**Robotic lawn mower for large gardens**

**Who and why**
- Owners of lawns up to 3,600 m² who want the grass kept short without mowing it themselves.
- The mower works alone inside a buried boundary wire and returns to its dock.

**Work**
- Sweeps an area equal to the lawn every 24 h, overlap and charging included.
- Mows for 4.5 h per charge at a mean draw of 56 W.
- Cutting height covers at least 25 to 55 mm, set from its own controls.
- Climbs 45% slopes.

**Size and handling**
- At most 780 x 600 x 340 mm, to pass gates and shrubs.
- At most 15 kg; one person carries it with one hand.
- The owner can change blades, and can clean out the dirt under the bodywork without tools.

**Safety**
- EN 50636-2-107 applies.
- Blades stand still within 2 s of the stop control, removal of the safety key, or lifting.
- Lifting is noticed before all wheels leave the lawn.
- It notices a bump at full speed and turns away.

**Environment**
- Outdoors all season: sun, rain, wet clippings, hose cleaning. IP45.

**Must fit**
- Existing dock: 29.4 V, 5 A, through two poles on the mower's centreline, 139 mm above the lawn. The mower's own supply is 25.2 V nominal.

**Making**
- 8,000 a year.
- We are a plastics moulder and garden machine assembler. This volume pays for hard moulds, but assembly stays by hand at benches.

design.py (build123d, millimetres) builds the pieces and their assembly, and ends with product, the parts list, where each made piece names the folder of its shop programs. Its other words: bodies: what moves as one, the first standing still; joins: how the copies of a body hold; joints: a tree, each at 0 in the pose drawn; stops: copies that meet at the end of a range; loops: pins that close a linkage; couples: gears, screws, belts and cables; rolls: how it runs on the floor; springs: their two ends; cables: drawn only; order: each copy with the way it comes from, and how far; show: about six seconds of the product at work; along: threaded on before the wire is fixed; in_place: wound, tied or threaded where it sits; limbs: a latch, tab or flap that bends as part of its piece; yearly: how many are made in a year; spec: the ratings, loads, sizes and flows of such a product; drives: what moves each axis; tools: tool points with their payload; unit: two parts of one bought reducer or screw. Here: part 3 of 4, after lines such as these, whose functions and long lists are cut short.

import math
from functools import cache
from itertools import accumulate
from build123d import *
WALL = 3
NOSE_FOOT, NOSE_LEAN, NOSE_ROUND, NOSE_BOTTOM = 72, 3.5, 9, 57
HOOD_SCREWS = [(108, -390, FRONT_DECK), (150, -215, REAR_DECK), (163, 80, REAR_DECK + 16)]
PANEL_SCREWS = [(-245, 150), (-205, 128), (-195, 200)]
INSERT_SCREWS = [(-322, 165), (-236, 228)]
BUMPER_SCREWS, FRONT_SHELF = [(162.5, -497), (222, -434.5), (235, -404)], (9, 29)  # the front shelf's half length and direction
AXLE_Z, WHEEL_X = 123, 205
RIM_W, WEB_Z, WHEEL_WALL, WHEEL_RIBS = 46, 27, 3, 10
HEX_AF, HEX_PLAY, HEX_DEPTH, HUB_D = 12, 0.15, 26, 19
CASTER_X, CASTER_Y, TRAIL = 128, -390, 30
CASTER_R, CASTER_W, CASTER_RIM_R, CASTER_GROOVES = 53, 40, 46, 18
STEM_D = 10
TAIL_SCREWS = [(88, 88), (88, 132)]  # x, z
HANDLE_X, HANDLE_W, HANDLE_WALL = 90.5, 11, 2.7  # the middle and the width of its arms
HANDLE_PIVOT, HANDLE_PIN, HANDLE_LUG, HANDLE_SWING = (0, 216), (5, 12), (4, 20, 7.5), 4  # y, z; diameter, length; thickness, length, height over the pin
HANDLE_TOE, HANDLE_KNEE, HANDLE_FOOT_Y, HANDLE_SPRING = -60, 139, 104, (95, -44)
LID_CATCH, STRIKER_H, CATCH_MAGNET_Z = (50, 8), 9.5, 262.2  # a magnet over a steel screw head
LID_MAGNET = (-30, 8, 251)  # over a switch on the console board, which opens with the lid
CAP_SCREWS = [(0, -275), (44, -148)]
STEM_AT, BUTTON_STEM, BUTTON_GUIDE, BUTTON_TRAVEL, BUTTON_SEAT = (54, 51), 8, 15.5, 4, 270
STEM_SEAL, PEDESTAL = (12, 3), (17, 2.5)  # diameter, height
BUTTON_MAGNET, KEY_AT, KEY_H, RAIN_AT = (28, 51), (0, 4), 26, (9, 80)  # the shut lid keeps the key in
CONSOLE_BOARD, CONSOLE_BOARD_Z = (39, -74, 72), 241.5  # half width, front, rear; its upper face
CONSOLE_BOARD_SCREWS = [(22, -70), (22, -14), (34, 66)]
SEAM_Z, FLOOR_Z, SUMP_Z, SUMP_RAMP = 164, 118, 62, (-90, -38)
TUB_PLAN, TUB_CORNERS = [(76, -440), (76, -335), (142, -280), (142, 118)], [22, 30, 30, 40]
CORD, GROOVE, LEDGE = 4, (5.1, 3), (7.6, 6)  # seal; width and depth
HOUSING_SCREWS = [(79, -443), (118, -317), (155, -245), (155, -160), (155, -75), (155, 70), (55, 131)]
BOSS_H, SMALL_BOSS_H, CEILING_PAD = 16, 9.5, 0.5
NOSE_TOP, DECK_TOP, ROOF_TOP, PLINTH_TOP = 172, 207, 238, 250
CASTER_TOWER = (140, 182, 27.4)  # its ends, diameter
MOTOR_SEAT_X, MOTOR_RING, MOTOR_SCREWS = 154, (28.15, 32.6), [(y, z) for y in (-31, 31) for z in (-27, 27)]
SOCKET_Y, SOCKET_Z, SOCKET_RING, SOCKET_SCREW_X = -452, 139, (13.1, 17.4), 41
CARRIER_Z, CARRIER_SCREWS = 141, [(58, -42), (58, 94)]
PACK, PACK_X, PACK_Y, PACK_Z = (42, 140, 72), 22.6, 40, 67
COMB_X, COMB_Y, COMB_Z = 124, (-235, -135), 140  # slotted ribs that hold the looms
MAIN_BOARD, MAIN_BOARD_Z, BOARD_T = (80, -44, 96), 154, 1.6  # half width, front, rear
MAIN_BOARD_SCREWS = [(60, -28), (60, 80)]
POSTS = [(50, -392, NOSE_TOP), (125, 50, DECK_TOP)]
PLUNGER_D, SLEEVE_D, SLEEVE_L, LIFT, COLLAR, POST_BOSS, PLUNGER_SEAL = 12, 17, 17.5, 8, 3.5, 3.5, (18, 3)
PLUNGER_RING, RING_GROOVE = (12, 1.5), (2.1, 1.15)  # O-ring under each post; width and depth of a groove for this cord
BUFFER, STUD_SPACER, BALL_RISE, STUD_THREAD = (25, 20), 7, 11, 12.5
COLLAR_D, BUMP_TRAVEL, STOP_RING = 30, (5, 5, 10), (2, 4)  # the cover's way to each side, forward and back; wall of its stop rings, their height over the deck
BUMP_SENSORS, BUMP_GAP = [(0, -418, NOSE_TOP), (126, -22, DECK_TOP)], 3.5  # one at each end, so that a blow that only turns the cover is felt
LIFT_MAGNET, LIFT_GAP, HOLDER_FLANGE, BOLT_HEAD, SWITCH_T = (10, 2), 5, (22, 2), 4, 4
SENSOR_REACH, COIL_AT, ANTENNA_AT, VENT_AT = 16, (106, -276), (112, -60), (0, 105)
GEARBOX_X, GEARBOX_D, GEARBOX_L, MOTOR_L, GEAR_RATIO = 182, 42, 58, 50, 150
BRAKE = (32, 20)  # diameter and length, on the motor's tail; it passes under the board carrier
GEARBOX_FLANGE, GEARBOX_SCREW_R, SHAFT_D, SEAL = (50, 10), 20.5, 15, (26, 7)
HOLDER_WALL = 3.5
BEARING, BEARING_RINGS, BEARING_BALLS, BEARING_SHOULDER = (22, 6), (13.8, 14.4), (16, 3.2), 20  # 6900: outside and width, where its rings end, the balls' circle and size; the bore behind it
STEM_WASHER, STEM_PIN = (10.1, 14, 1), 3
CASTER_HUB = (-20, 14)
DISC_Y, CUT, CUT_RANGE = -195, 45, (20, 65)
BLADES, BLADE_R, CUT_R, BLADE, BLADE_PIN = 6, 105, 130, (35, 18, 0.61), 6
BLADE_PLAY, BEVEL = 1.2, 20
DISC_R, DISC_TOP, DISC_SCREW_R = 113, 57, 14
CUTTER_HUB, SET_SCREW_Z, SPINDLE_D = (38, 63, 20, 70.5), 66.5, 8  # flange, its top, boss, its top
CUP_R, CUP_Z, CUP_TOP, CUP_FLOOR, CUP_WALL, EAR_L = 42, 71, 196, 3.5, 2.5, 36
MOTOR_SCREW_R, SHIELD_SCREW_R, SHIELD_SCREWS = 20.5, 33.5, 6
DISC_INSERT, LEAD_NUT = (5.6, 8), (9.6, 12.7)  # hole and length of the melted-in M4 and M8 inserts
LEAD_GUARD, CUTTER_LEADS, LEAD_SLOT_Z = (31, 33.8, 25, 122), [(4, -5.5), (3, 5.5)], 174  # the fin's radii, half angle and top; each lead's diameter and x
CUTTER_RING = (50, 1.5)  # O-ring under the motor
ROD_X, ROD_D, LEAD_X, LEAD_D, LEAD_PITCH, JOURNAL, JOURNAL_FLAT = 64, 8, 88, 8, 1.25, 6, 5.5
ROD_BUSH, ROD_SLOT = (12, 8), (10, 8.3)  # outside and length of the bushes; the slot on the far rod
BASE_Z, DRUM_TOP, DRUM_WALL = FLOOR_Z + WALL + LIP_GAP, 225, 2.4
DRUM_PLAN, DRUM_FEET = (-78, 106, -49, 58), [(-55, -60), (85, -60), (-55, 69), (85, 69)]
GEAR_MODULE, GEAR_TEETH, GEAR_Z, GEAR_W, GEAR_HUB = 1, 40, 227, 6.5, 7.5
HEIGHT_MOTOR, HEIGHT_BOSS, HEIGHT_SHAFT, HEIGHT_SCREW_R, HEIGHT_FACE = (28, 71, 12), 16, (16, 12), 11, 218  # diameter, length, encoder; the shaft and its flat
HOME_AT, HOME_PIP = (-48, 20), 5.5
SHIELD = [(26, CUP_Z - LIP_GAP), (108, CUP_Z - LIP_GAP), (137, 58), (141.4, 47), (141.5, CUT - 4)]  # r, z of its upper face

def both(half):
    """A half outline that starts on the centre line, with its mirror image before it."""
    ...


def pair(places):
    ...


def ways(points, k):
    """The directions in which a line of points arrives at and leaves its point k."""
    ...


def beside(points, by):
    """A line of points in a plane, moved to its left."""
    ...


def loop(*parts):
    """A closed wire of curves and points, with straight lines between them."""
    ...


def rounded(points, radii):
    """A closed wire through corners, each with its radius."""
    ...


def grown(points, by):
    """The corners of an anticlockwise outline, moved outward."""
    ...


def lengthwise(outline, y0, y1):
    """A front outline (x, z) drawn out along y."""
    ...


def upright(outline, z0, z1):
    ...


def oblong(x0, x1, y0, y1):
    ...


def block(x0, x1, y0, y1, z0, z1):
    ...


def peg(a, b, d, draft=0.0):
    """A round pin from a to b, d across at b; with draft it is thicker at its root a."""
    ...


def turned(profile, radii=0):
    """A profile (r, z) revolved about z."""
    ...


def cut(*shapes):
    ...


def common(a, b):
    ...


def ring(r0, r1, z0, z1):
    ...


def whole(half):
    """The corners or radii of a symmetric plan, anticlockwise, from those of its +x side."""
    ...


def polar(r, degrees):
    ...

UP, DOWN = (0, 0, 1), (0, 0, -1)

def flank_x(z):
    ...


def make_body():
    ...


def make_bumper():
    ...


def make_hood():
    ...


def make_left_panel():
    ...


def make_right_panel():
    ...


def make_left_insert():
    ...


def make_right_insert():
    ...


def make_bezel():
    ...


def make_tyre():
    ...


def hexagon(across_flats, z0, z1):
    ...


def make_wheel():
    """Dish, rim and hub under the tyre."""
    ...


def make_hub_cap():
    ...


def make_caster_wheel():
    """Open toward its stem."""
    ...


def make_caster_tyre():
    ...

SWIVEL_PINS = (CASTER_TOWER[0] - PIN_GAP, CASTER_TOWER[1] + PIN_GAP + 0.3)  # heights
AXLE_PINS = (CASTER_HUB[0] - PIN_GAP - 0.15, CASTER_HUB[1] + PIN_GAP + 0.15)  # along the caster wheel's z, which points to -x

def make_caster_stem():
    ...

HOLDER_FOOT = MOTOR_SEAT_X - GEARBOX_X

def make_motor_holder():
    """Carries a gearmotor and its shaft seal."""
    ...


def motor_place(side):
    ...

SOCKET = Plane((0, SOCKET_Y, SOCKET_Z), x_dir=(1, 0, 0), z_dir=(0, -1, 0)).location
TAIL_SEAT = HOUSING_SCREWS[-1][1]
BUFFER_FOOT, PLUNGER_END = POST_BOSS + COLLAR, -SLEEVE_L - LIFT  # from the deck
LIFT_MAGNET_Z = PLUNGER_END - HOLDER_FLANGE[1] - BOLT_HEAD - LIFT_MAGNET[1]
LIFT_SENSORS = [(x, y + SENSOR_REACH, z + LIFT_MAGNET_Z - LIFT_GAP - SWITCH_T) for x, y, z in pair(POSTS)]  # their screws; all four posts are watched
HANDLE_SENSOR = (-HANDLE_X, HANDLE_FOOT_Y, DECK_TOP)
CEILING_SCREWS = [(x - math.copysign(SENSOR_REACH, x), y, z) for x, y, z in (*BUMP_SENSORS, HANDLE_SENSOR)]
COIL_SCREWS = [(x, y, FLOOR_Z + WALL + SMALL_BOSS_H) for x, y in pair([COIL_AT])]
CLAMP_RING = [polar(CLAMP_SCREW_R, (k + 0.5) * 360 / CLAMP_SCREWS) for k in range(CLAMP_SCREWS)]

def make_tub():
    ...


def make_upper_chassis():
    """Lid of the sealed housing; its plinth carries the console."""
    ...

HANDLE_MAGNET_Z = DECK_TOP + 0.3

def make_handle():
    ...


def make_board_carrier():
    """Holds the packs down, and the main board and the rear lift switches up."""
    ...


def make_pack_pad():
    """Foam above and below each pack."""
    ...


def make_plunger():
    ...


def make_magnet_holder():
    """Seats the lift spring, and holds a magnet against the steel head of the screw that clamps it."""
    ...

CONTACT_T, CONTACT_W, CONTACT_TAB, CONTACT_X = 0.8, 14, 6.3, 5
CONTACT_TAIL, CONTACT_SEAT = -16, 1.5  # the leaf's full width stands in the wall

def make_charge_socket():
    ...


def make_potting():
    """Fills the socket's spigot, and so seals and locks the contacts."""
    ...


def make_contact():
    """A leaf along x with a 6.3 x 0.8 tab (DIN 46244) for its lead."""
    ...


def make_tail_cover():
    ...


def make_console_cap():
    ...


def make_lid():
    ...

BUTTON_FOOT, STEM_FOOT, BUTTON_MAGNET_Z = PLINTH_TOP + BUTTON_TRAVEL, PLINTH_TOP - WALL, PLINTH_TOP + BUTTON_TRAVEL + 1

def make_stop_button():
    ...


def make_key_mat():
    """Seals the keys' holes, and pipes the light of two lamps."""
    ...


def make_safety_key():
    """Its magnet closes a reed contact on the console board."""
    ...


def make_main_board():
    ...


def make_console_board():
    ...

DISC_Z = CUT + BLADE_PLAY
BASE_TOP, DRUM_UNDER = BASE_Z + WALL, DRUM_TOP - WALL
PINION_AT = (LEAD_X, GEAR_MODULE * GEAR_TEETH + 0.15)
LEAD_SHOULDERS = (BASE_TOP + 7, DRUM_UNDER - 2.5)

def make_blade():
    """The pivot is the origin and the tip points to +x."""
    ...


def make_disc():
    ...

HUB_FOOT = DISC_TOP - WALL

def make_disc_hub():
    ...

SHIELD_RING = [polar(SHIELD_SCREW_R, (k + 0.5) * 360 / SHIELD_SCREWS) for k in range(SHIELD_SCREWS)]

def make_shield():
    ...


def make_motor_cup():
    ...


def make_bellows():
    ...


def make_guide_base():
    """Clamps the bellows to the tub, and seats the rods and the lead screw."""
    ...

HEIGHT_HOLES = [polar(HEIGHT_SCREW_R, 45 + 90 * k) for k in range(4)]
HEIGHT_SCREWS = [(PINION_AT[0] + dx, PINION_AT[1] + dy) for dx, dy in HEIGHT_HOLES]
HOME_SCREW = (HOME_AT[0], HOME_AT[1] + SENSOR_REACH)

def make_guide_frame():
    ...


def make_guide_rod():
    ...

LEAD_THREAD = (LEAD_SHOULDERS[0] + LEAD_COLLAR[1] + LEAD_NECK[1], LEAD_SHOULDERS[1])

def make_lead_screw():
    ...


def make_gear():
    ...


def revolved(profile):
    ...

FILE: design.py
def tube(bore, outside, length):
    return revolved([(bore / 2, 0), (outside / 2, 0), (outside / 2, length), (bore / 2, length)])


def screw(d, length, head, height, crown, point=0.12):
    """point: the length of its tip, in diameters."""
    tip = d / 2 - min(point, 0.4) * d
    with BuildPart() as part:
        add(turned([(0, -length), (tip, -length), (d / 2, point * d - length), (d / 2, 0), (head / 2, 0), (head / 2, height * (0.2 if crown < 0.5 else 0.55)), (head * crown / 2, height), (0, height)]))
        cut(hexagon(head * 0.32, height * 0.4, height + 1))
    return part.part


def make_housing_screw():
    return screw(4.2, 16, 8, 3.49, 0.65, 0.8)


def make_cover_screw():
    return screw(4.2, 13, 8, 3.49, 0.65, 0.8)


def make_frame_screw():
    return screw(4.2, 19, 8, 3.49, 0.65, 0.8)


def make_small_screw():
    return screw(2.9, 9.5, 5.5, 2.41, 0.65, 0.8)


def make_long_machine_screw():
    return screw(4, 10, 7.6, 2.2, 0.41)


def make_short_machine_screw():
    return screw(4, 8, 7.6, 2.2, 0.41)


def make_wheel_screw():
    return screw(6, 20, 10.5, 3.3, 0.42)


def make_post_screw():
    with BuildPart() as bolt:
        add(turned([(0, -40), (2.4, -40), (3, -39.4), (3, 0), (5, 0), (5, BOLT_HEAD), (0, BOLT_HEAD)]))
        cut(hexagon(4, 1, BOLT_HEAD + 1))
    return bolt.part


def make_electrode():
    return screw(3, 10, 5.6, 2.4, 0.57)


def make_height_motor_screw():
    return revolved([(0, -10), (1.2, -10), (1.5, -9.7), (1.5, -1.86), (3.36, 0), (0, 0)])


def make_set_screw():
    return revolved([(0, -6), (1.5, -6), (2, -5.5), (2, 0), (0, 0)])


def make_blade_screw():
    return revolved([(0, -8), (1.6, -8), (2, -7.6), (2, -BLADE_PLAY), (BLADE_PIN / 2, -BLADE_PLAY), (BLADE_PIN / 2, 0), (6, 0), (6, 0.8), (4, 2.2), (0, 2.2)])


def make_electrode_nut():
    with BuildPart() as nut:
        add(hexagon(5.5, 0, 2.4))
        cut(peg((0, 0, -1), (0, 0, 3), 3))
    return nut.part


def make_wide_washer():
    return tube(6.4, 18, 1.6)


def make_small_washer():
    return tube(4.3, 12, 1)


def make_bonded_seal():
    return tube(4.5, 7, 1)


def make_electrode_seal():
    return tube(3.6, 7.5, 1)


def make_stop_washer():
    return tube(5.3, 15, 1)


def make_stud_spacer():
    return tube(6.4, 12, STUD_SPACER)


TAG_T, TAG_BEND, TAG_TAIL = 0.3, 4.5, 7.5


def make_solder_tag():
    line = [(2, TAG_T / 2), (TAG_BEND, TAG_T / 2), tuple(Vector(TAG_BEND, TAG_T / 2) + Vector(polar(TAG_TAIL, 45)))[:2]]
    with BuildPart() as tag:
        add(ring(1.6, 2.75, 0, TAG_T))
        add(lengthwise(loop(*beside(line, -TAG_T / 2), *beside(line, TAG_T / 2)[::-1]), -1.5, 1.5))
    return tag.part


def lip_ring(bore, outside, width):
    r, rim = bore / 2, outside / 2
    return revolved([(r + 0.6, 0), (rim, 0), (rim, width), (rim - 0.7, width), (rim - 0.7, 0.9), (r + 0.9, 0.9), (r + 0.6, width - 0.3), (r, width - 0.6)])


def make_plunger_seal():
    return lip_ring(PLUNGER_D, *PLUNGER_SEAL)


def make_stem_seal():
    return lip_ring(BUTTON_STEM, *STEM_SEAL)


def make_stem_washer():
    return tube(*STEM_WASHER)


def make_spring_pin():
    return tube(1.8, STEM_PIN, 16)


def make_handle_pin():
    return tube(HANDLE_PIN[0] - 1.3, *HANDLE_PIN)


def make_disc_insert():
    """As melted in: its knurl, 6.3 across, lies in the boss."""
    return revolved([(2, -DISC_INSERT[1]), (DISC_INSERT[0] / 2, -DISC_INSERT[1]), (DISC_INSERT[0] / 2, 0), (2, 0)])


def make_lead_nut():
    """As melted in: its knurl, 10.2 across, lies in the boss."""
    return revolved([(LEAD_D / 2, -LEAD_NUT[1]), (LEAD_NUT[0] / 2, -LEAD_NUT[1]), (LEAD_NUT[0] / 2, 0), (LEAD_D / 2, 0)])


def flanged_bush(bore, outside, length, flange, thick):
    """The flange's seat is z = 0 and the sleeve points to -z."""
    return revolved([(bore / 2, thick), (flange / 2, thick), (flange / 2, 0), (outside / 2, 0), (outside / 2, thick - length + 0.3), (outside / 2 - 0.3, thick - length), (bore / 2, thick - length)])


def ball_row(play=0.0):
    return Pos(0, 0, BEARING[1] / 2) * Solid.make_torus(BEARING_BALLS[0] / 2, BEARING_BALLS[1] / 2 + play)


def make_caster_bearing_inner():
    with BuildPart() as ring:
        add(tube(STEM_D, BEARING_RINGS[0], BEARING[1]))
        cut(ball_row(0.02))
    return ring.part


def make_caster_bearing_outer():
    """With its balls and both seals."""
    bore, r, width = BEARING_RINGS[1] / 2, BEARING[0] / 2, BEARING[1]
    with BuildPart() as ring:
        add(turned([(bore, 0), (r - 0.3, 0), (r, 0.3), (r, width - 0.3), (r - 0.3, width), (bore, width)]))
        add(ball_row())
    return ring.part


def make_lead_bush():
    return flanged_bush(JOURNAL + 0.02, 10, 6, 14, 2)


def make_rod_bush():
    return tube(ROD_D + 0.06, *ROD_BUSH)


def disc_magnet(d, height):
    return revolved([(0, 0), (d / 2 - 0.15, 0), (d / 2, 0.2), (d / 2, height - 0.2), (d / 2 - 0.15, height), (0, height)])


def make_magnet():
    return disc_magnet(6, 3)


def make_lift_magnet():
    return disc_magnet(*LIFT_MAGNET)


def o_ring(bore, cord):
    with BuildPart() as part:
        Torus((bore + cord) / 2, cord / 2)
    return part.part


def make_holder_o_ring():
    return o_ring(56, 2)


def make_cutter_o_ring():
    return o_ring(*CUTTER_RING)


def make_plunger_o_ring():
    return o_ring(*PLUNGER_RING)


def make_socket_o_ring():
    return o_ring(26, 2)


def make_housing_seal():
    with BuildPart() as seal:
        corners, half = whole(TUB_PLAN), GROOVE[0] / 2
        turns = [1 if abs(x) != TUB_PLAN[1][0] or y != TUB_PLAN[1][1] else -1 for x, y in corners]
        path = rounded(grown(corners, half), [r + half * t for r, t in zip(whole(TUB_CORNERS), turns)])
        add(Solid.sweep(Face(Wire.make_circle(CORD / 2, Plane(path @ 0, z_dir=path % 0))), path))
    return seal.part


def make_shaft_seal():
    (outside, width), r = SEAL, SHAFT_D / 2
    return revolved([(r + 0.8, 0), (outside / 2, 0), (outside / 2, width), (outside / 2 - 1.5, width), (outside / 2 - 1.5, 1.6), (r + 2, 1.6), (r + 2, 5.6), (r + 0.8, 5.6), (r, 4.4), (r + 0.8, 3)])


GEARBOX_SCREWS = [polar(GEARBOX_SCREW_R, 45 + 90 * k) for k in range(4)]


def make_gearbox_housing():
    """Ring gear and output flange."""
    (flange, thick), r = GEARBOX_FLANGE, GEARBOX_D / 2
    with BuildPart() as housing:
        add(turned([(12, 2), (12.5, 2), (SEAL[0] / 2, 1.5), (SEAL[0] / 2, 0), (flange / 2, 0), (flange / 2, -thick), (r, -thick), (r, -GEARBOX_L), (17.5, -GEARBOX_L), (17.5, -18), (10.5, -18), (10.5, -4), (12, -4)]))
        cut(*(peg((*p, 1), (*p, -9), 4) for p in GEARBOX_SCREWS))
    return housing.part


def make_gearbox_output():
    """The planet carriers and the wheel's shaft, with a hexagon of 12 across flats."""
    r, shoulder = SHAFT_D / 2, WHEEL_X - GEARBOX_X - 0.5
    end = WHEEL_X - GEARBOX_X + HEX_DEPTH
    with BuildPart() as output:
        add(turned([(0, shoulder), (r - 0.8, shoulder), (r, shoulder - 2), (r, -19), (17, -19), (17, -GEARBOX_L + 1), (4.2, -GEARBOX_L + 1), (4.2, -GEARBOX_L + 13), (0, -GEARBOX_L + 13)]))
        add(common(hexagon(HEX_AF, shoulder - 1, end), turned([(0, 0), (8, 0), (8, end - 2.5), (5.5, end), (0, end)])))
        cut(peg((0, 0, end + 1), (0, 0, end - 18), 6))
    return output.part


def make_gearbox_ball_bearing():
    return revolved([(SHAFT_D / 2 + 0.03, -4), (12, -4), (12, 1), (SHAFT_D / 2 + 0.03, 1)])


def make_gearbox_needle_bearing():
    return revolved([(SHAFT_D / 2 + 0.03, -17.5), (10.5, -17.5), (10.5, -5.5), (SHAFT_D / 2 + 0.03, -5.5)])


def make_wheel_stator():
    """Can, windings, Hall board and end shields, with the brake behind them."""
    r, front, back, (brake, length) = GEARBOX_D / 2, -GEARBOX_L, -GEARBOX_L - MOTOR_L, BRAKE
    return revolved([(2.53, front), (r, front), (r, back + 1), (r - 1, back), (brake / 2, back), (brake / 2, back - length), (0, back - length), (0, back - 12), (2.53, back - 12), (2.53, back + 8), (11, back + 8), (11, front - 6), (2.53, front - 6)])


def make_wheel_rotor():
    front, back = -GEARBOX_L, -GEARBOX_L - MOTOR_L
    return revolved([(0, front + 12), (4, front + 12), (4, front + 1), (2.5, front + 1), (2.5, front - 6.2), (10.5, front - 6.2), (10.5, back + 8.2), (2.5, back + 8.2), (2.5, back - 11.8), (0, back - 11.8)])


CUTTER_FACE = CUP_Z + CUP_FLOOR
CUTTER_SCREWS = [polar(MOTOR_SCREW_R, 45 + 90 * k) for k in range(4)]

def make_cutter_stator():
    """Foot, tube with two 608 bearings, and windings; z = 0 is its seat."""
    with BuildPart() as stator:
        add(turned([(5.03, -2), (11, -2), (11, 0), (28, 0), (28, 8), (13, 8), (13, 14), (24.5, 14), (24.5, 36), (13, 36), (13, 40), (5.03, 40)]))
        cut(*(peg((*p, -1), (*p, 6), 4) for p in CUTTER_SCREWS))
    return stator.part


def make_cutter_rotor():
    shoulder, end, r = CUTTER_HUB[3] - CUTTER_FACE, HUB_FOOT + 0.3 - CUTTER_FACE, SPINDLE_D / 2 - 0.01
    with BuildPart() as rotor:
        add(turned([(0, end), (r - 0.4, end), (r, end + 0.4), (r, shoulder), (5, shoulder), (5, 40.2), (25, 40.2), (25, 11), (29, 11), (29, 42), (26, 44), (0, 44)]))
        add(ring(5, 7, -2.9, -2.1))
        cut(block(r - 0.5, 6, -5, 5, end - 1, shoulder - 1), peg((0, 0, end - 1), (0, 0, end + 9), 4))
    return rotor.part


def make_height_motor():
    d, length, encoder = HEIGHT_MOTOR
    with BuildPart() as motor:
        add(turned([(3.03, 2), (HEIGHT_BOSS / 2, 2), (HEIGHT_BOSS / 2, 0), (d / 2, 0), (d / 2, -length), (d / 2 - 1.5, -length), (d / 2 - 1.5, -length - encoder), (0, -length - encoder), (0, -8), (3.03, -8)]))
        cut(*(peg((*p, 1), (*p, -5), 3) for p in HEIGHT_HOLES))
    return motor.part


def make_height_motor_shaft():
    with BuildPart() as shaft:
        add(peg((0, 0, -7.9), (0, 0, HEIGHT_SHAFT[0]), JOURNAL - 0.04))
        cut(block(JOURNAL_FLAT - JOURNAL / 2, 5, -5, 5, HEIGHT_SHAFT[0] - HEIGHT_SHAFT[1], 20))
    return shaft.part


def make_battery_pack():
    with BuildPart() as pack:
        with BuildSketch():
            RectangleRounded(PACK[0], PACK[1], 6)
        extrude(amount=PACK[2])
    return pack.part


POST_PLATE = [(0, 6), (3, 6), (3, 0), (BUFFER[0] / 2, 0), (BUFFER[0] / 2, 2), (4.7, 2), (4.7, 7), (0, 7)]


def make_post_plate():
    """One tapped end of a rubber mount."""
    return revolved(POST_PLATE)


def make_post():
    """The rubber between the two plates."""
    end = POST_PLATE[:3:-1]
    return revolved(end + [(r, BUFFER[1] - z) for r, z in end[::-1]])


def make_ball_stud():
    with BuildPart() as stud:
        add(turned([(0, -STUD_THREAD), (2.5, -STUD_THREAD), (3, 0.5 - STUD_THREAD), (3, 0), (5, 0), (5, 1), (3, 1), (3, 3), (2.6, 5), (2.6, BALL_RISE), (0, BALL_RISE)]))
        add(hexagon(8, 0.5, 3.2))
        with Locations((0, 0, BALL_RISE)):
            Sphere(5)
    return stud.part


def make_ball_socket():
    """A grommet that snaps into the deck from above, so that its flange carries the chassis; the deck's upper face is z = 0."""
    with BuildPart() as socket:
        add(turned([(0, 10), (7, 10), (9, 3), (13, 2.5), (13, 0), (9, 0), (9, -WALL), (10, -WALL), (8.8, -WALL - 2.5), (8.2, -WALL - 2.5), (4.2, -0.8), (0, -0.8)]))
        with Locations((0, 0, 2)):
            Sphere(5.04, mode=Mode.SUBTRACT)
    return socket.part


LIFT_SPRING, BUTTON_SPRING = (20.5, 1, SLEEVE_L + LIFT - WALL), (15.2, 0.9, BUTTON_SEAT - PLINTH_TOP - PEDESTAL[1])  # outside, wire, fitted length


def make_lift_spring():
    outside, wire, length = LIFT_SPRING
    return tube(outside - 2 * wire, outside, length)


def make_button_spring():
    outside, wire, length = BUTTON_SPRING
    return tube(outside - 2 * wire, outside, length)


def tabbed(body):
    """A potted part on a tab of 3 mm, with its screw at the origin."""
    with BuildPart() as part:
        add(upright(rounded(oblong(-4.5, 4.5, -8, 4.5), [0, 0, 4, 4]), 0, 3))
        add(body)
        cut(peg((0, 0, -1), (0, 0, 4), 3.2))
    return part.part


def make_hall_switch():
    return tabbed(block(-5, 5, -SENSOR_REACH - 5, -6, 0, SWITCH_T))


def make_bump_sensor():
    return tabbed(block(-6, 6, -SENSOR_REACH - 5, -6, 0, SWITCH_T))


def make_wire_coil():
    return tabbed(peg((0, -13, 0), (0, -13, 24), 14))


def make_satellite_antenna():
    return tabbed(block(-13, 13, -33, -7, 0, 7))


def make_mobile_antenna():
    return tabbed(block(-8, 8, -57, -7, 0, 4))


def make_vent():
    return revolved([(0, 4), (7, 4), (8, 3), (8, 0), (5, 0), (5, -WALL), (5.6, -WALL), (4.4, -6), (3, -6), (3, 2), (0, 2)])


# Each kind of lead has a shrouded header of its own, so a plug fits only where it does no harm
VH_PITCH = 3.96
PLUG_SERIES = {"VH": (VH_PITCH, 5.84, 9.7, 17, 10), "PH": (2, 3.9, 4.5, 11, 2), "XH": (2.5, 4.9, 5.75, 12, 3)}  # JST: pitch, width beyond the poles, depth, height, amperes
PLUGS = {"Power plug": ("VH", 3), "Charger plug": ("VH", 2), "Motor plug": ("VH", 4), "Signal plug": ("PH", 6), "Hall plug": ("PH", 7), "Bump plug": ("PH", 4), "Lift plug": ("PH", 3),
         "Coil plug": ("PH", 2), "Home plug": ("XH", 3), "Console plug": ("PH", 10)}  # series, poles


def plug_height(kind):
    return PLUG_SERIES[PLUGS[kind][0]][3]


def plug(kind):
    """A board's header with the keyed plug of its lead in it."""
    series, poles = PLUGS[kind]
    pitch, ends, depth, height, _ = PLUG_SERIES[series]
    width = pitch * (poles - 1) + ends
    with BuildPart() as part:
        Box(width, depth, height * 0.6, align=(Align.CENTER, Align.CENTER, Align.MIN))
        Box(width - 1.4, depth - 1.4, height, align=(Align.CENTER, Align.CENTER, Align.MIN))
        with Locations((0, depth / 2 - 0.7, height * 0.55)):
            Box(3, 1.4, height * 0.35, align=(Align.CENTER, Align.CENTER, Align.MIN))
    return part.part


def make_power_plug():
    return plug("Power plug")


def make_charger_plug():
    return plug("Charger plug")


def make_motor_plug():
    return plug("Motor plug")


def make_signal_plug():
    return plug("Signal plug")


def make_hall_plug():
    return plug("Hall plug")


def make_bump_plug():
    return plug("Bump plug")


def make_lift_plug():
    return plug("Lift plug")


def make_coil_plug():
    return plug("Coil plug")


def make_home_plug():
    return plug("Home plug")


def make_console_plug():
    return plug("Console plug")


# ================================================================ where the copies stand
def at(origin, z=UP, x=None):
    return Plane(origin, x_dir=x, z_dir=z).location


SIDES = (1, -1)  # left, right
CUTTER = Pos(0, DISC_Y)
WHEELS = [at((s * WHEEL_X, 0, AXLE_Z), (s, 0, 0), (0, 1, 0)) for s in SIDES]
MOTORS = [motor_place(s) for s in SIDES]
STEMS = [Pos(s * CASTER_X, CASTER_Y) for s in SIDES]
CASTERS = [at((s * CASTER_X, CASTER_Y + TRAIL, CASTER_R), (-1, 0, 0), (0, 1, 0)) for s in SIDES]
CASTER_BEARINGS = ([at((s * CASTER_X, CASTER_Y, z), way) for s in SIDES for z, way in zip(CASTER_TOWER, (UP, DOWN))]
                   + [c * at((0, 0, z), way) for c in CASTERS for z, way in zip(CASTER_HUB, (UP, DOWN))])
STEM_WASHERS = ([at((s * CASTER_X, CASTER_Y, z), way) for s in SIDES for z, way in ((SWIVEL_PINS[0] + STEM_PIN / 2, UP), (SWIVEL_PINS[1] - STEM_PIN / 2, DOWN))]
                + [c * at((0, 0, z), way) for c in CASTERS for z, way in ((AXLE_PINS[0] + STEM_PIN / 2, UP), (AXLE_PINS[1] - STEM_PIN / 2, DOWN))])
STEM_PINS = ([at((s * CASTER_X, CASTER_Y - 8, z), (0, 1, 0)) for s in SIDES for z in SWIVEL_PINS]
             + [at((s * CASTER_X - z, CASTER_Y + TRAIL - 8, CASTER_R), (0, 1, 0)) for s in SIDES for z in AXLE_PINS])
PIVOTS = [CUTTER * Rot(0, 0, k * 360 / BLADES) * Pos(BLADE_R, 0) for k in range(BLADES)]
POST_FEET = pair(POSTS)
BALLS = [(x, y, z + BUFFER_FOOT + BUFFER[1] + STUD_SPACER + BALL_RISE) for x, y, z in POST_FEET]
ELECTRODES = [at((x, y, PLINTH_TOP - WALL), DOWN, (x, 0, 0)) for x, y in pair([RAIN_AT])]
MAGNETS = [*((x, y, z + BUMP_GAP) for x, y, z in BUMP_SENSORS), *((x, y, BUTTON_MAGNET_Z) for x, y in pair([BUTTON_MAGNET])), (*KEY_AT, PLINTH_TOP),
           (HOME_AT[0], DISC_Y + HOME_AT[1], CUP_TOP + HOME_PIP - 3), (*LID_CATCH, CATCH_MAGNET_Z), (*HANDLE_SENSOR[:2], HANDLE_MAGNET_Z), LID_MAGNET]
CEILING_SENSORS = [at((x, y, z - WALL - CEILING_PAD), DOWN, (0, math.copysign(1, x - sensor[0]), 0)) for (x, y, z), sensor in zip(CEILING_SCREWS, (*BUMP_SENSORS, HANDLE_SENSOR))]
HALL_SWITCHES = [*map(Pos, LIFT_SENSORS), CUTTER * Pos(*HOME_SCREW, DRUM_TOP), CEILING_SENSORS[2]]
COILS = [Pos(p) for p in COIL_SCREWS]
ANTENNAS = [Pos(x, y, DECK_TOP - WALL - SMALL_BOSS_H) * Rot(0, 180, 0) for x, y in pair([ANTENNA_AT])]
CONSOLE_BOARD_FOOT, MAIN_BOARD_TOP = CONSOLE_BOARD_Z - BOARD_T, MAIN_BOARD_Z + BOARD_T

# Plugs: their kind, and x, y and turn on the main board
MAIN_PLUGS = {"left pack": ("Power plug", (PACK_X, 89, 0)), "right pack": ("Power plug", (-PACK_X, 89, 0)), "charger": ("Charger plug", (-46, 89, 0)), "console": ("Console plug", (0, 90, 0)),
              "left wheel": ("Motor plug", (73, 14, 90)), "right wheel": ("Motor plug", (-73, 14, 270)), "cutter": ("Motor plug", (0, -37, 0)),
              "left wheel Hall": ("Hall plug", (74, 44, 90)), "right wheel Hall": ("Hall plug", (-74, 44, 90)), "cutter Hall": ("Hall plug", (18, -39, 0)),
              "height": ("Signal plug", (34, -39, 0)), "home": ("Home plug", (48, -39, 0)), "front bump": ("Bump plug", (-46, -39, 0)), "rear bump": ("Bump plug", (74, -20, 90)),
              "left front lift": ("Lift plug", (60, -39, 0)), "right front lift": ("Lift plug", (-60, -39, 0)), "left rear lift": ("Lift plug", (74, 62, 90)), "right rear lift": ("Lift plug", (-74, 62, 90)),
              "handle": ("Lift plug", (-74, 76, 90)), "left coil": ("Coil plug", (70, -39, 0)), "right coil": ("Coil plug", (-70, -39, 0))}
KEYPAD_PLUG_AT, RAIN_PLUG_AT, COAX_AT = (0, 36, 0), (0, 66, 0), (32, -2)
on_main = lambda x, y, turn: Pos(x, y, MAIN_BOARD_TOP) * Rot(0, 0, turn)
under_console = lambda x, y, turn: Pos(x, y, CONSOLE_BOARD_FOOT) * Rot(0, 180, turn)
plugs = lambda kind: [on_main(*place) for its, place in MAIN_PLUGS.values() if its == kind]

# Screws by what they fasten, each with the place of its head
HOUSING_SCREW_PLACES = {"housing": [Pos(x, y, SEAM_Z + WALL) for x, y in pair(HOUSING_SCREWS)],
                        "left holder": [MOTORS[0] * Pos(y, z, HOLDER_FOOT + HOLDER_WALL) for y, z in MOTOR_SCREWS],
                        "right holder": [MOTORS[1] * Pos(y, z, HOLDER_FOOT + HOLDER_WALL) for y, z in MOTOR_SCREWS],
                        "carrier": [Pos(x, y, CARRIER_Z + WALL) for x, y in pair(CARRIER_SCREWS)],
                        "clamp": [CUTTER * Pos(x, y, BASE_TOP) for x, y in CLAMP_RING],
                        "shield": [CUTTER * at((x, y, SHIELD[0][1] - WALL), DOWN) for x, y in SHIELD_RING]}
flank_screws = lambda s, places: [at((s * (flank_x(z + 4) - WALL), y, z), (-s, 0, 0)) for y, z in places]
COVER_SCREW_PLACES = {"hood": [at((x, y, z - WALL), DOWN) for x, y, z in pair(HOOD_SCREWS)],
                      "left side": flank_screws(1, PANEL_SCREWS + INSERT_SCREWS),
                      "right side": flank_screws(-1, PANEL_SCREWS + INSERT_SCREWS),
                      "socket": [SOCKET * Pos(s * SOCKET_SCREW_X, 0, WALL) for s in SIDES],
                      "tail": [at((x, TAIL_SEAT + WALL, z), (0, 1, 0)) for x, z in pair(TAIL_SCREWS)],
                      "console": [at((x, y, ROOF_TOP - WALL - 1), DOWN) for x, y in both(CAP_SCREWS)],
                      "button": [at((x, y, STEM_FOOT - 1), DOWN) for x, y in pair([STEM_AT])]}
SMALL_SCREW_PLACES = {"bumper": [at((x, y, NOSE_BOTTOM), DOWN) for x, y in pair(BUMPER_SCREWS)],
                      "console board": [at((x, y, CONSOLE_BOARD_FOOT), DOWN) for x, y in pair(CONSOLE_BOARD_SCREWS)],
                      "striker": [Pos(*LID_CATCH, PLINTH_TOP + STRIKER_H)],
                      "main board": [Pos(x, y, MAIN_BOARD_TOP) for x, y in pair(MAIN_BOARD_SCREWS)],
                      "floor": [p * Pos(0, 0, 3) for p in HALL_SWITCHES[:2] + COILS],
                      "carrier": [p * Pos(0, 0, 3) for p in HALL_SWITCHES[2:4]],
                      "ceiling": [p * Pos(0, 0, 3) for p in CEILING_SENSORS + ANTENNAS],
                      "home": [HALL_SWITCHES[4] * Pos(0, 0, 3)]}
LONG_SCREW_PLACES = {"left gearbox": [MOTORS[0] * Pos(*p, HOLDER_WALL + 1) for p in GEARBOX_SCREWS],
                     "right gearbox": [MOTORS[1] * Pos(*p, HOLDER_WALL + 1) for p in GEARBOX_SCREWS],
                     "disc": [CUTTER * at((*polar(DISC_SCREW_R, 60 + 120 * k), HUB_FOOT - 1), DOWN) for k in range(3)]}
SHORT_SCREW_PLACES = {"cutter motor": [CUTTER * at((*p, CUP_Z), DOWN) for p in CUTTER_SCREWS],
                      "spindle": [CUTTER * at((0, 0, HUB_FOOT - 1), DOWN)]}
SCREWS = {"Housing screw": HOUSING_SCREW_PLACES, "Cover screw": COVER_SCREW_PLACES, "Small screw": SMALL_SCREW_PLACES, "Long machine screw": LONG_SCREW_PLACES, "Short machine screw": SHORT_SCREW_PLACES}


def places(kind):
    return [p for row in SCREWS[kind].values() for p in row]


if __name__ == "__main__":
    assembly = Compound(children=[
        Location() * make_tub(),  # Tub-1
        Location() * make_upper_chassis(),  # Upper chassis-1
        Pos(0, 0, SEAM_Z - 1) * make_housing_seal(),  # Housing seal-1
        Location() * make_tail_cover(),  # Tail cover-1
        Pos(*VENT_AT, DECK_TOP) * make_vent(),  # Vent-1
        Location() * make_body(),  # Body-1
        Location() * make_hood(),  # Hood-1
        Location() * make_bumper(),  # Bumper-1
        Location() * make_bezel(),  # Bezel-1
        Location() * make_left_panel(),  # Left panel-1
        Location() * make_right_panel(),  # Right panel-1
        Location() * make_left_insert(),  # Left insert-1
        Location() * make_right_insert(),  # Right insert-1
        *[Pos(x, y, z + POST_BOSS) * make_plunger() for x, y, z in POST_FEET],  # Plunger
        *[Pos(p) * make_plunger_seal() for p in POST_FEET],  # Plunger seal
        *[Pos(x, y, z + BUFFER_FOOT - RING_GROOVE[1] / 2) * make_plunger_o_ring() for x, y, z in POST_FEET],  # Plunger O-ring
        *[Pos(x, y, z + BUFFER_FOOT) * make_post() for x, y, z in POST_FEET],  # Post
        *[Pos(x, y, z + BUFFER_FOOT + BUFFER[1]) * make_stud_spacer() for x, y, z in POST_FEET],  # Stud spacer
        *[at((x, y, z + BUFFER_FOOT + rise), way) * make_post_plate() for rise, way in ((0, UP), (BUFFER[1], DOWN)) for x, y, z in POST_FEET],  # Post plate
        *[Pos(x, y, z - BALL_RISE) * make_ball_stud() for x, y, z in BALLS],  # Ball stud
        *[Pos(x, y, z - 2) * make_ball_socket() for x, y, z in BALLS],  # Ball socket
        *[Pos(x, y, z + PLUNGER_END) * make_lift_spring() for x, y, z in POST_FEET],  # Lift spring
        *[Pos(x, y, z + PLUNGER_END) * make_magnet_holder() for x, y, z in POST_FEET],  # Magnet holder
        *[Pos(x, y, z + LIFT_MAGNET_Z) * make_lift_magnet() for x, y, z in POST_FEET],  # Lift magnet
        *[at((x, y, z + PLUNGER_END - HOLDER_FLANGE[1]), DOWN) * make_post_screw() for x, y, z in POST_FEET],  # Post screw
        Location() * make_handle(),  # Handle-1
        *[at((s * HANDLE_X - HANDLE_PIN[1] / 2, *HANDLE_PIVOT), (1, 0, 0)) * make_handle_pin() for s in SIDES],  # Handle pin
        Location() * make_console_cap(),  # Console cap-1
        Location() * make_lid(),  # Lid-1
        Location() * make_stop_button(),  # Stop button-1
        *[Pos(x, y, z) * make_button_spring() for x, y, z in pair([(*STEM_AT, PLINTH_TOP + PEDESTAL[1]), (*HANDLE_SPRING, DECK_TOP)])],  # Button spring
        *[Pos(x, y, STEM_FOOT) * make_stem_seal() for x, y in pair([STEM_AT])],  # Stem seal
        *[Pos(x, y, STEM_FOOT - 1) * make_stop_washer() for x, y in pair([STEM_AT])],  # Stop washer
        Location() * make_key_mat(),  # Key mat-1
        Pos(*KEY_AT, PLINTH_TOP) * make_safety_key(),  # Safety key-1
        Pos(0, 0, CONSOLE_BOARD_FOOT) * make_console_board(),  # Console board-1
        *[Pos(x, y, PLINTH_TOP + 1) * make_electrode() for x, y in pair([RAIN_AT])],  # Rain electrode
        *[Pos(x, y, PLINTH_TOP) * make_electrode_seal() for x, y in pair([RAIN_AT])],  # Electrode seal
        *[p * make_solder_tag() for p in ELECTRODES],  # Solder tag
        *[p * Pos(0, 0, TAG_T) * make_electrode_nut() for p in ELECTRODES],  # Electrode nut
        ANTENNAS[0] * make_satellite_antenna(),  # Satellite antenna-1
        ANTENNAS[1] * make_mobile_antenna(),  # Mobile antenna-1
        *[w * make_wheel() for w in WHEELS],  # Wheel
        *[w * make_tyre() for w in WHEELS],  # Tyre
        *[w * make_hub_cap() for w in WHEELS],  # Hub cap
        *[w * Pos(0, 0, WEB_Z + WHEEL_WALL) * make_wide_washer() for w in WHEELS],  # Wheel washer
        *[w * Pos(0, 0, WEB_Z + WHEEL_WALL + 1.6) * make_wheel_screw() for w in WHEELS],  # Wheel screw
        *[m * make_motor_holder() for m in MOTORS],  # Motor holder
        *[m * Pos(0, 0, HOLDER_FOOT - 0.75) * make_holder_o_ring() for m in MOTORS],  # Holder O-ring
        *[m * Pos(0, 0, 4) * make_shaft_seal() for m in MOTORS],  # Shaft seal
        *[p * Pos(0, 0, -1) * make_bonded_seal() for p in places("Long machine screw")[:8] + COVER_SCREW_PLACES["console"]],  # Bonded seal
        *[m * make_gearbox_housing() for m in MOTORS],  # Gearbox housing
        *[m * make_gearbox_output() for m in MOTORS],  # Gearbox output
        *[m * make_gearbox_ball_bearing() for m in MOTORS],  # Gearbox ball bearing
        *[m * make_gearbox_needle_bearing() for m in MOTORS],  # Gearbox needle bearing
        *[m * make_wheel_stator() for m in MOTORS],  # Wheel stator
        *[m * make_wheel_rotor() for m in MOTORS],  # Wheel rotor
        *[s * make_caster_stem() for s in STEMS],  # Caster stem
        *[c * make_caster_wheel() for c in CASTERS],  # Caster wheel
        *[c * make_caster_tyre() for c in CASTERS],  # Caster tyre
        *[p * make_caster_bearing_inner() for p in CASTER_BEARINGS],  # Caster bearing inner
        *[p * make_caster_bearing_outer() for p in CASTER_BEARINGS],  # Caster bearing outer
        *[p * make_stem_washer() for p in STEM_WASHERS],  # Stem washer
        *[p * make_spring_pin() for p in STEM_PINS],  # Spring pin
        CUTTER * make_guide_base(),  # Guide base-1
        CUTTER * make_guide_frame(),  # Guide frame-1
        *[CUTTER * Pos(s * ROD_X, 0, BASE_TOP) * make_guide_rod() for s in SIDES],  # Guide rod
        *[CUTTER * Pos(ROD_X, 0, z) * make_rod_bush() for z in (CUP_TOP - EAR_L, CUP_TOP - ROD_BUSH[1])],  # Rod bush
        CUTTER * Pos(LEAD_X, 0) * make_lead_screw(),  # Lead screw-1
        CUTTER * Pos(LEAD_X, 0, CUP_TOP) * make_lead_nut(),  # Lead nut-1
        *[CUTTER * at((LEAD_X, 0, z), way) * make_lead_bush() for z, way in ((LEAD_SHOULDERS[0] - 2, UP), (DRUM_UNDER, DOWN))],  # Lead bush
        CUTTER * Pos(LEAD_X, 0, GEAR_Z) * make_gear(),  # Gear-1
        CUTTER * Pos(*PINION_AT, GEAR_Z) * Rot(0, 0, 180 / GEAR_TEETH) * make_gear(),  # Gear-2
        CUTTER * Pos(*PINION_AT, HEIGHT_FACE) * make_height_motor(),  # Height motor-1
        CUTTER * Pos(*PINION_AT, HEIGHT_FACE) * Rot(0, 0, 180 / GEAR_TEETH) * make_height_motor_shaft(),  # Height motor shaft-1
        *[CUTTER * Pos(x, y, DRUM_TOP) * make_height_motor_screw() for x, y in HEIGHT_SCREWS],  # Height motor screw
        CUTTER * make_motor_cup(),  # Motor cup-1
        CUTTER * make_bellows(),  # Bellows-1
        CUTTER * make_shield(),  # Shield-1
        CUTTER * Pos(0, 0, CUTTER_FACE - RING_GROOVE[1] / 2) * make_cutter_o_ring(),  # Cutter O-ring-1
        CUTTER * Pos(0, 0, CUTTER_FACE) * make_cutter_stator(),  # Cutter stator-1
        CUTTER * Pos(0, 0, CUTTER_FACE) * make_cutter_rotor(),  # Cutter rotor-1
        CUTTER * make_disc_hub(),  # Disc hub-1
        CUTTER * at((SPINDLE_D / 2 - 0.51 + 6, 0, SET_SCREW_Z), (1, 0, 0)) * make_set_screw(),  # Set screw-1
        CUTTER * make_disc(),  # Disc-1
        *[p * at((0, 0, DISC_Z), DOWN) * make_disc_insert() for p in PIVOTS],  # Disc insert
        *[p * Pos(0, 0, CUT) * make_blade() for p in PIVOTS],  # Blade
        *[p * at((0, 0, CUT), DOWN) * make_blade_screw() for p in PIVOTS],  # Blade screw
        *[Pos(s * PACK_X, PACK_Y, PACK_Z) * make_battery_pack() for s in SIDES],  # Battery pack
        *[Pos(s * PACK_X, PACK_Y, z) * make_pack_pad() for z in (SUMP_Z + WALL - 0.5, PACK_Z + PACK[2] - 0.5) for s in SIDES],  # Pack pad
        Location() * make_board_carrier(),  # Board carrier-1
        Pos(0, 0, MAIN_BOARD_Z) * make_main_board(),  # Main board-1
        *[p * make_power_plug() for p in plugs("Power plug")],  # Power plug
        *[p * make_charger_plug() for p in plugs("Charger plug")],  # Charger plug
        *[p * make_motor_plug() for p in plugs("Motor plug")],  # Motor plug
        *[p * make_signal_plug() for p in plugs("Signal plug") + [under_console(*RAIN_PLUG_AT)]],  # Signal plug
        *[p * make_hall_plug() for p in plugs("Hall plug")],  # Hall plug
        *[p * make_bump_plug() for p in plugs("Bump plug")],  # Bump plug
        *[p * make_lift_plug() for p in plugs("Lift plug")],  # Lift plug
        *[p * make_coil_plug() for p in plugs("Coil plug")],  # Coil plug
        *[p * make_home_plug() for p in plugs("Home plug")],  # Home plug
        *[p * make_console_plug() for p in plugs("Console plug") + [under_console(*KEYPAD_PLUG_AT)]],  # Console plug
        SOCKET * make_charge_socket(),  # Charge socket-1
        SOCKET * make_potting(),  # Potting-1
        SOCKET * Pos(0, 0, -0.75) * make_socket_o_ring(),  # Socket O-ring-1
        *[SOCKET * at((s * (CONTACT_X - CONTACT_T / 2), 0, CONTACT_TAIL), (s, 0, 0), UP) * make_contact() for s in SIDES],  # Contact
        *[p * make_hall_switch() for p in HALL_SWITCHES],  # Hall switch
        *[p * make_bump_sensor() for p in CEILING_SENSORS[:2]],  # Bump sensor
        *[p * make_wire_coil() for p in COILS],  # Wire coil
        *[Pos(p) * make_magnet() for p in MAGNETS],  # Magnet
        *[p * Pos(0, 0, -1) * make_small_washer() for p in SHORT_SCREW_PLACES["spindle"] + LONG_SCREW_PLACES["disc"]],  # Small washer
        *[p * make_housing_screw() for p in places("Housing screw")],  # Housing screw
        *[p * make_cover_screw() for p in places("Cover screw")],  # Cover screw
        *[p * make_small_screw() for p in places("Small screw")],  # Small screw
        *[p * make_long_machine_screw() for p in places("Long machine screw")],  # Long machine screw
        *[p * make_short_machine_screw() for p in places("Short machine screw")],  # Short machine screw
        *[CUTTER * Pos(x, y, BASE_TOP + WALL) * make_frame_screw() for x, y in DRUM_FEET],  # Frame screw
    ])


# ================================================================ product
GREY, DARK_GREY, BLACK, YELLOW, RED = "#6d7075 plastic", "#4d5358 plastic", "#222325 plastic", "#f8b40a plastic", "#ea2a30 plastic"
NATURAL, TYRE_BLACK = "#e8e6df plastic", "black rubber"
LEFT, RIGHT, FRONT, REAR = (1, 0, 0), (-1, 0, 0), (0, -1, 0), (0, 1, 0)
HANDS = {"left": 1, "right": 2}
GEARMOTOR = "brushless planetary gearbox motor 42 mm, 150:1, 25 V 45 W, with Hall sensors, stainless shaft and spring-applied brake 0.1 N m, 24 V 6 W"
CUTTER_MOTOR = "brushless outer-rotor mower motor 58 mm, 25 V 70 W, 2400 rpm, with Hall sensors and two sealed 608 bearings"
HEIGHT_GEARMOTOR = "planetary gear motor 28 mm, 100:1, 24 V, 60 rpm, 0.6 N m, with Hall encoder"
RUBBER_MOUNT = "rubber buffer mount 25 x 20 M6, two tapped holes"
CASTER_BEARING = "sealed stainless ball bearing 6900-2RS, 10 x 22 x 6"
POST_BEND = (8, 12)  # a rubber mount bends along its length, not about these two heights
POST_LEVERS = [BUFFER[1] + STUD_SPACER + BALL_RISE - bend for bend in POST_BEND]
NUDGE, BUMP_FORWARD, BUMP_BACK = (round(math.degrees(math.asin(way / POST_LEVERS[k])), 1) for way, k in zip(BUMP_TRAVEL, (1, 0, 0)))
MAIN_PLUG_COPIES = [f"{kind}-{k + 1}" for kind in PLUGS for k in range(len(plugs(kind)))]


def made(name, material, finish, **more):
    return {name: {"folder": name.lower().replace(" ", "_"), "material": material, "finish": finish, **more}}


def bought(name, what, material=None, finish=None, grams=None, **more):
    return {name: {"bought": what, **{k: v for k, v in (("material", material), ("finish", finish), ("grams", grams)) if v}, **more}}


def thread(d, pitch, start, end, male=False):
    return {"male": male, "d": d, "pitch": pitch, "from": list(start), "to": list(end)}


def locked(name, what, d, pitch, length, grams):
    """A stainless screw with a patch of thread lock."""
    return bought(name, f"{what} M{d} x {length}, A2, with locking patch", "stainless steel", "stainless steel", grams, threads=[thread(d, pitch, (0, 0, 0), (0, 0, -length), True)])


def n(piece, *numbers):
    return [f"{piece}-{k}" for k in numbers or (1,)]


def each(k, *pieces):
    return [f"{piece}-{k}" for piece in pieces]


def all_of(piece, count):
    return n(piece, *range(1, count + 1))


def screws(kind, *uses):
    return [f"{kind}-{k}" for k, use in enumerate((use for use, row in SCREWS[kind].items() for _ in row), 1) if use in uses]


def put(copies, way=None, travel=30):
    return {"put": [copies] if isinstance(copies, str) else copies, **({"from": list(way), "travel": travel} if way else {})}


def fitted(name, way, travel, *steps):
    """A group that is built aside and then put in."""
    return [{"group": name, "steps": [s for step in steps for s in (step if isinstance(step, list) else [step])]}, put("@" + name, way, travel)]


def hinge(name, on, moves, origin, axis, **more):
    return {"name": name, "type": "hinge", "on": on, "moves": moves, "at": list(origin), "axis": list(axis), **more}


def slide(name, on, moves, origin, travel, **more):
    return {"name": name, "type": "slide", "on": on, "moves": moves, "at": list(origin), "axis": list(UP), "range": list(travel), **more}


def outward(k):
    return (LEFT, RIGHT)[k - 1]


def point(place, *local):
    return [round(v, 2) for v in (place * Pos(*local or (0, 0, 0))).position]


def drive_unit(side, k):
    out = outward(k)
    return [*fitted(f"{side} drive", out, 120, put(f"Motor holder-{k}"), put(f"Holder O-ring-{k}", outward(3 - k)),
                    put(each(k, "Gearbox housing", "Gearbox output", "Gearbox ball bearing", "Gearbox needle bearing", "Wheel stator", "Wheel rotor"), outward(3 - k), 100),
                    put(n("Bonded seal", *range(4 * k - 3, 4 * k + 1)), out), put(screws("Long machine screw", f"{side} gearbox"), out), put(f"Shaft seal-{k}", out, 60)),
            put(screws("Housing screw", f"{side} holder"), out)]


def drive_wheel(side, k):
    out = outward(k)
    return [*fitted(f"{side} wheel", out, 60, put(f"Wheel-{k}"), put(f"Tyre-{k}", out, 50)), put(f"Wheel washer-{k}", out), put(f"Wheel screw-{k}", out), put(f"Hub cap-{k}", out)]


def bearing(k, way):
    return put(each(k, "Caster bearing inner", "Caster bearing outer"), way)


def caster(side, k):
    swivel, axle = (2 * k - 1, 2 * k), (2 * k + 3, 2 * k + 4)
    return [bearing(swivel[0], DOWN), bearing(swivel[1], UP),
            *fitted(f"{side} caster", DOWN, 70, put(f"Caster stem-{k}"), put(n("Spring pin", swivel[0], axle[1]), FRONT, 20), put(n("Stem washer", swivel[0]), UP, 60), put(n("Stem washer", axle[1]), LEFT, 60),
                    fitted(f"{side} caster wheel", LEFT, 60, put(f"Caster wheel-{k}"), put(f"Caster tyre-{k}", LEFT, 50), bearing(axle[0], LEFT), bearing(axle[1], RIGHT)),
                    put(n("Stem washer", axle[0]), LEFT), put(n("Spring pin", axle[0]), FRONT, 20)),
            put(n("Stem washer", swivel[1]), UP), put(n("Spring pin", swivel[1]), FRONT, 20)]


def lead(d, *through, finish="black rubber"):
    """A cable through points on the chassis; a point may name another body first."""
    points = [Vector(p[-3:]) for p in through]
    along = [sum(ways(points, k), Vector()).normalized() for k in range(len(points))]
    return {"d": d, "finish": finish, "through": [[p[0] if len(p) > 3 else "chassis", [round(v, 2) for v in q], [round(v, 3) for v in w]] for p, q, w in zip(through, points, along)]}


def into(name, aside=0):
    """The last two points of a lead that comes down into a plug of the main board."""
    kind, (x, y, turn) = MAIN_PLUGS[name]
    dx, dy = polar(aside, turn)
    return [(x + dx, y + dy, MAIN_BOARD_TOP + plug_height(kind) + rise) for rise in (6, 0)]


def out_of(sensor):
    """Where a potted sensor's lead leaves it."""
    return point(sensor, 0, -SENSOR_REACH - 5, SWITCH_T / 2)

def cables():
    top, runs, coil_top = AXLE_Z + GEARBOX_D / 2, [], COIL_SCREWS[0][2] + 24
    for side, s in zip(HANDS, SIDES):
        runs += [lead(4, (s * 104, 0, top), (s * 104, 1, top + 12), (s * 101, 6, 184), (s * 86, 11, 194), *into(f"{side} wheel")),
                 lead(3, (s * 92, 0, top), (s * 92, 3, top + 10), (s * 92, 26, 174), (s * 83, 37, 183), *into(f"{side} wheel Hall")),
                 lead(4.5, (s * PACK_X, 106.5, PACK_Z + PACK[2]), (s * PACK_X, 106.5, 152), (s * PACK_X, 108, 180), (s * PACK_X, 99, 191), *into(f"{side} pack"), finish="red rubber")]
        comb = lambda side, rise: [(side * COMB_X, y + dy, COMB_Z + rise) for y in COMB_Y for dy in (-8, 8)]
        front, rear = out_of(HALL_SWITCHES[s < 0]), out_of(HALL_SWITCHES[2 + (s < 0)])
        runs += [lead(2, front, (s * 50, -404, front[2]), (s * 41, -412, 132), (s * 31, -400, 133), (s * 32, -345, 135), (s * 72, -298, 146), (s * 100, -264, 149), *comb(s, 9), (s * 96, -72, 172), (s * 66, -48, 180),
                      *into(f"{side} front lift")),
                 lead(2, rear, (rear[0] - s, 38, rear[2]), (s * 113, 35, 165), (s * 104, 48, 168), (s * 86, 60, 180), *into(f"{side} rear lift")),
                 *(lead(1.4, (s * (COIL_AT[0] + u), COIL_AT[1] - 13, coil_top), (s * (COIL_AT[0] + u), COIL_AT[1] - 12, coil_top + 7), (s * (115 + u), -270, 163), *comb(s, 13 + u), (s * (108 + u), -76, 174),
                        (s * (79 + u), -46, 180), *into(f"{side} coil", s * u), finish="grey rubber") for u in (1, -1)),
                 lead(2.4, (s * CONTACT_X, SOCKET_Y - CONTACT_TAIL, SOCKET_Z), (s * CONTACT_X, -424, SOCKET_Z), (s * 3 - 4, -345, 141), (-66, -292, 140 + s * 1.4), (-102, -262, 142 + s * 1.4), *comb(-1, 4 + s * 1.4), (s * 2 - 120, -40, 166),
                      (s * 2 - 112, 15, 176), (s * 2 - 96, 54 - s * 2, 190), (s * 2 - 60, 84 - s * 2, 192), *into("charger", s * 2), finish="red rubber" if s > 0 else "black rubber"),
                 lead(1.2, point(ANTENNAS[s < 0], 0, -20, 7 if s > 0 else 4), (s * ANTENNA_AT[0], -80, 184), (s * 96, -70, 182), (s * 62, -40, 206), (s * 38, -10, 226), *((s * COAX_AT[0], COAX_AT[1], CONSOLE_BOARD_FOOT - drop) for drop in (5, 1.2))),
                 lead(1.2, point(ELECTRODES[s < 0], TAG_BEND + 5.3, 0, 5.4), (s * 22, RAIN_AT[1], 234), (s * 16, 76, 220), (s * 4, RAIN_PLUG_AT[1], 221), (s * 3, RAIN_PLUG_AT[1], CONSOLE_BOARD_FOOT - plug_height("Signal plug")))]
    nose, flank, grip = map(out_of, CEILING_SENSORS)
    runs += [lead(2.4, nose, (nose[0] + 8, -418, 165), (20, -405, 160), (8, -350, 158), (-66, -298, 170), (-100, -268, 176), (-124, -240, 178), (-124, -130, 178), (-80, -84, 184), (-50, -50, 182), *into("front bump")),
             lead(2.4, flank, (flank[0] + 3.5, flank[1], 198), (132, -24, 188), (110, -24, 182), (84, -21, 182), *into("rear bump")),
             lead(2, grip, (grip[0] - 7, 103, 200), (-106, 96, 190), (-98, 86, 180), (-82, 78, 180), *into("handle"))]
    for (d, x), name in zip(CUTTER_LEADS, ("cutter", "cutter Hall")):  # round the end of the guard, up behind it, and out through its slot
        s, z, behind = math.copysign(1, x), CUTTER_FACE + 5, LEAD_GUARD[1] + 2.9
        on_cup = [(*polar(28, 90 - s * 38), z), (*polar(behind - 2.5, 90 - s * 36), z), (*polar(behind, 90 - s * 27), z + 3), (*polar(behind, 90 - s * 15), z + 18), (x, behind, LEAD_GUARD[3]), (x, 31, 155), (x, 32, 168),
                  (x, 43, LEAD_SLOT_Z + d / 2), (x, 62, LEAD_SLOT_Z)]
        runs.append(lead(d, *(("cup", u, DISC_Y + v, w) for u, v, w in on_cup), (x * 1.5, -98, 150), (x * 1.5, -70, 174), (MAIN_PLUGS[name][1][0], -50, 190 if s < 0 else 183), *into(name)))
    x, y, z = PINION_AT[0] - HEIGHT_MOTOR[0] / 2 + 1.5, DISC_Y + PINION_AT[1], HEIGHT_FACE - HEIGHT_MOTOR[1] - HEIGHT_MOTOR[2] / 2
    slack = [(0, 24, 206), (-25, -10, 205), (-58, 10, 205), (-45, 48, 205), (0, 52, 205), (42, 30, 205), (60, 55, 205), (30, 72, 204), (4, 84, 192)]  # lets the upper chassis be lifted and unplugged
    runs += [lead(3, (x, y, z), (x - 6, y + 1, z), (58, -140, 142), (54, -118, 147), (40, -76, 170), (35, -52, 181), *into("height")),
             lead(2, (HOME_AT[0] + 5, DISC_Y + HOME_AT[1], DRUM_TOP + 2), (HOME_AT[0] + 12, DISC_Y + HOME_AT[1] + 3, DRUM_TOP + 2), (-26, -150, 229), (-14, -120, 224), (26, -72, 200), (45, -48, 186), *into("home")),
             lead(4.5, (*KEYPAD_PLUG_AT[:2], CONSOLE_BOARD_FOOT - plug_height("Console plug")), (*KEYPAD_PLUG_AT[:2], 221), *slack, *into("console"), finish="grey rubber")]
    return runs


product = {
    "name": "Robotic lawn mower",
    "yearly": 8000,
    "pieces": {
        **made("Body", "ASA", GREY), **made("Hood", "ASA", GREY), **made("Bumper", "ASA", "#2e2f31 plastic"), **made("Bezel", "ASA", "#45474b plastic"),
        **made("Left panel", "ASA", YELLOW), **made("Right panel", "ASA", YELLOW), **made("Left insert", "ASA", DARK_GREY), **made("Right insert", "ASA", DARK_GREY),
        **made("Tail cover", "ASA", "#55575b plastic"), **made("Console cap", "ASA", BLACK), **made("Lid", "PC", "#17181a plastic"), **made("Stop button", "ASA", RED),
        **made("Key mat", "silicone", "clear"), **made("Safety key", "ASA", RED),
        **made("Tub", "PP", BLACK), **made("Upper chassis", "PP", BLACK), **made("Board carrier", "PA6-GF30", BLACK), **made("Pack pad", "foam", "dark grey foam"),
        **made("Handle", "PA6-GF30", BLACK), **made("Magnet holder", "PA6-GF30", BLACK),
        **made("Plunger", "acetal (POM)", NATURAL), **made("Lift spring", "stainless steel 304", "stainless steel"), **made("Button spring", "stainless steel 304", "stainless steel"),
        **made("Wheel", "PP-GF30", BLACK), **made("Tyre", "TPE", TYRE_BLACK), **made("Hub cap", "ASA", "#2a2b2d plastic"), **made("Motor holder", "PA6-GF30", BLACK),
        **made("Caster stem", "stainless steel 304", "stainless steel"), **made("Caster wheel", "PP", BLACK), **made("Caster tyre", "TPE", TYRE_BLACK),
        **made("Guide base", "PA6-GF30", BLACK), **made("Guide frame", "PA6-GF30", BLACK),
        **made("Lead screw", "stainless steel 303", "stainless steel", threads=[thread(LEAD_D, LEAD_PITCH, (0, 0, LEAD_THREAD[1]), (0, 0, LEAD_THREAD[0]), True)]),
        **made("Gear", "acetal (POM)", NATURAL), **made("Motor cup", "PA6-GF30", BLACK), **made("Bellows", "rubber EPDM", TYRE_BLACK), **made("Shield", "PP-GF30", BLACK),
        **made("Disc hub", "aluminium 6061-T6", "aluminium"), **made("Disc", "PA6-GF30", BLACK), **made("Blade", "stainless steel 420", "stainless steel"),
        **made("Charge socket", "PA6-GF30", "#141415 plastic"), **made("Contact", "phosphor bronze", "nickel", flexible=True),
        **made("Main board", "FR4", "green"), **made("Console board", "FR4", "green"),
        **bought("Gearbox housing", GEARMOTOR, "steel", "steel", 250, threads=[thread(4, 0.7, (*p, 0), (*p, -9)) for p in GEARBOX_SCREWS]),
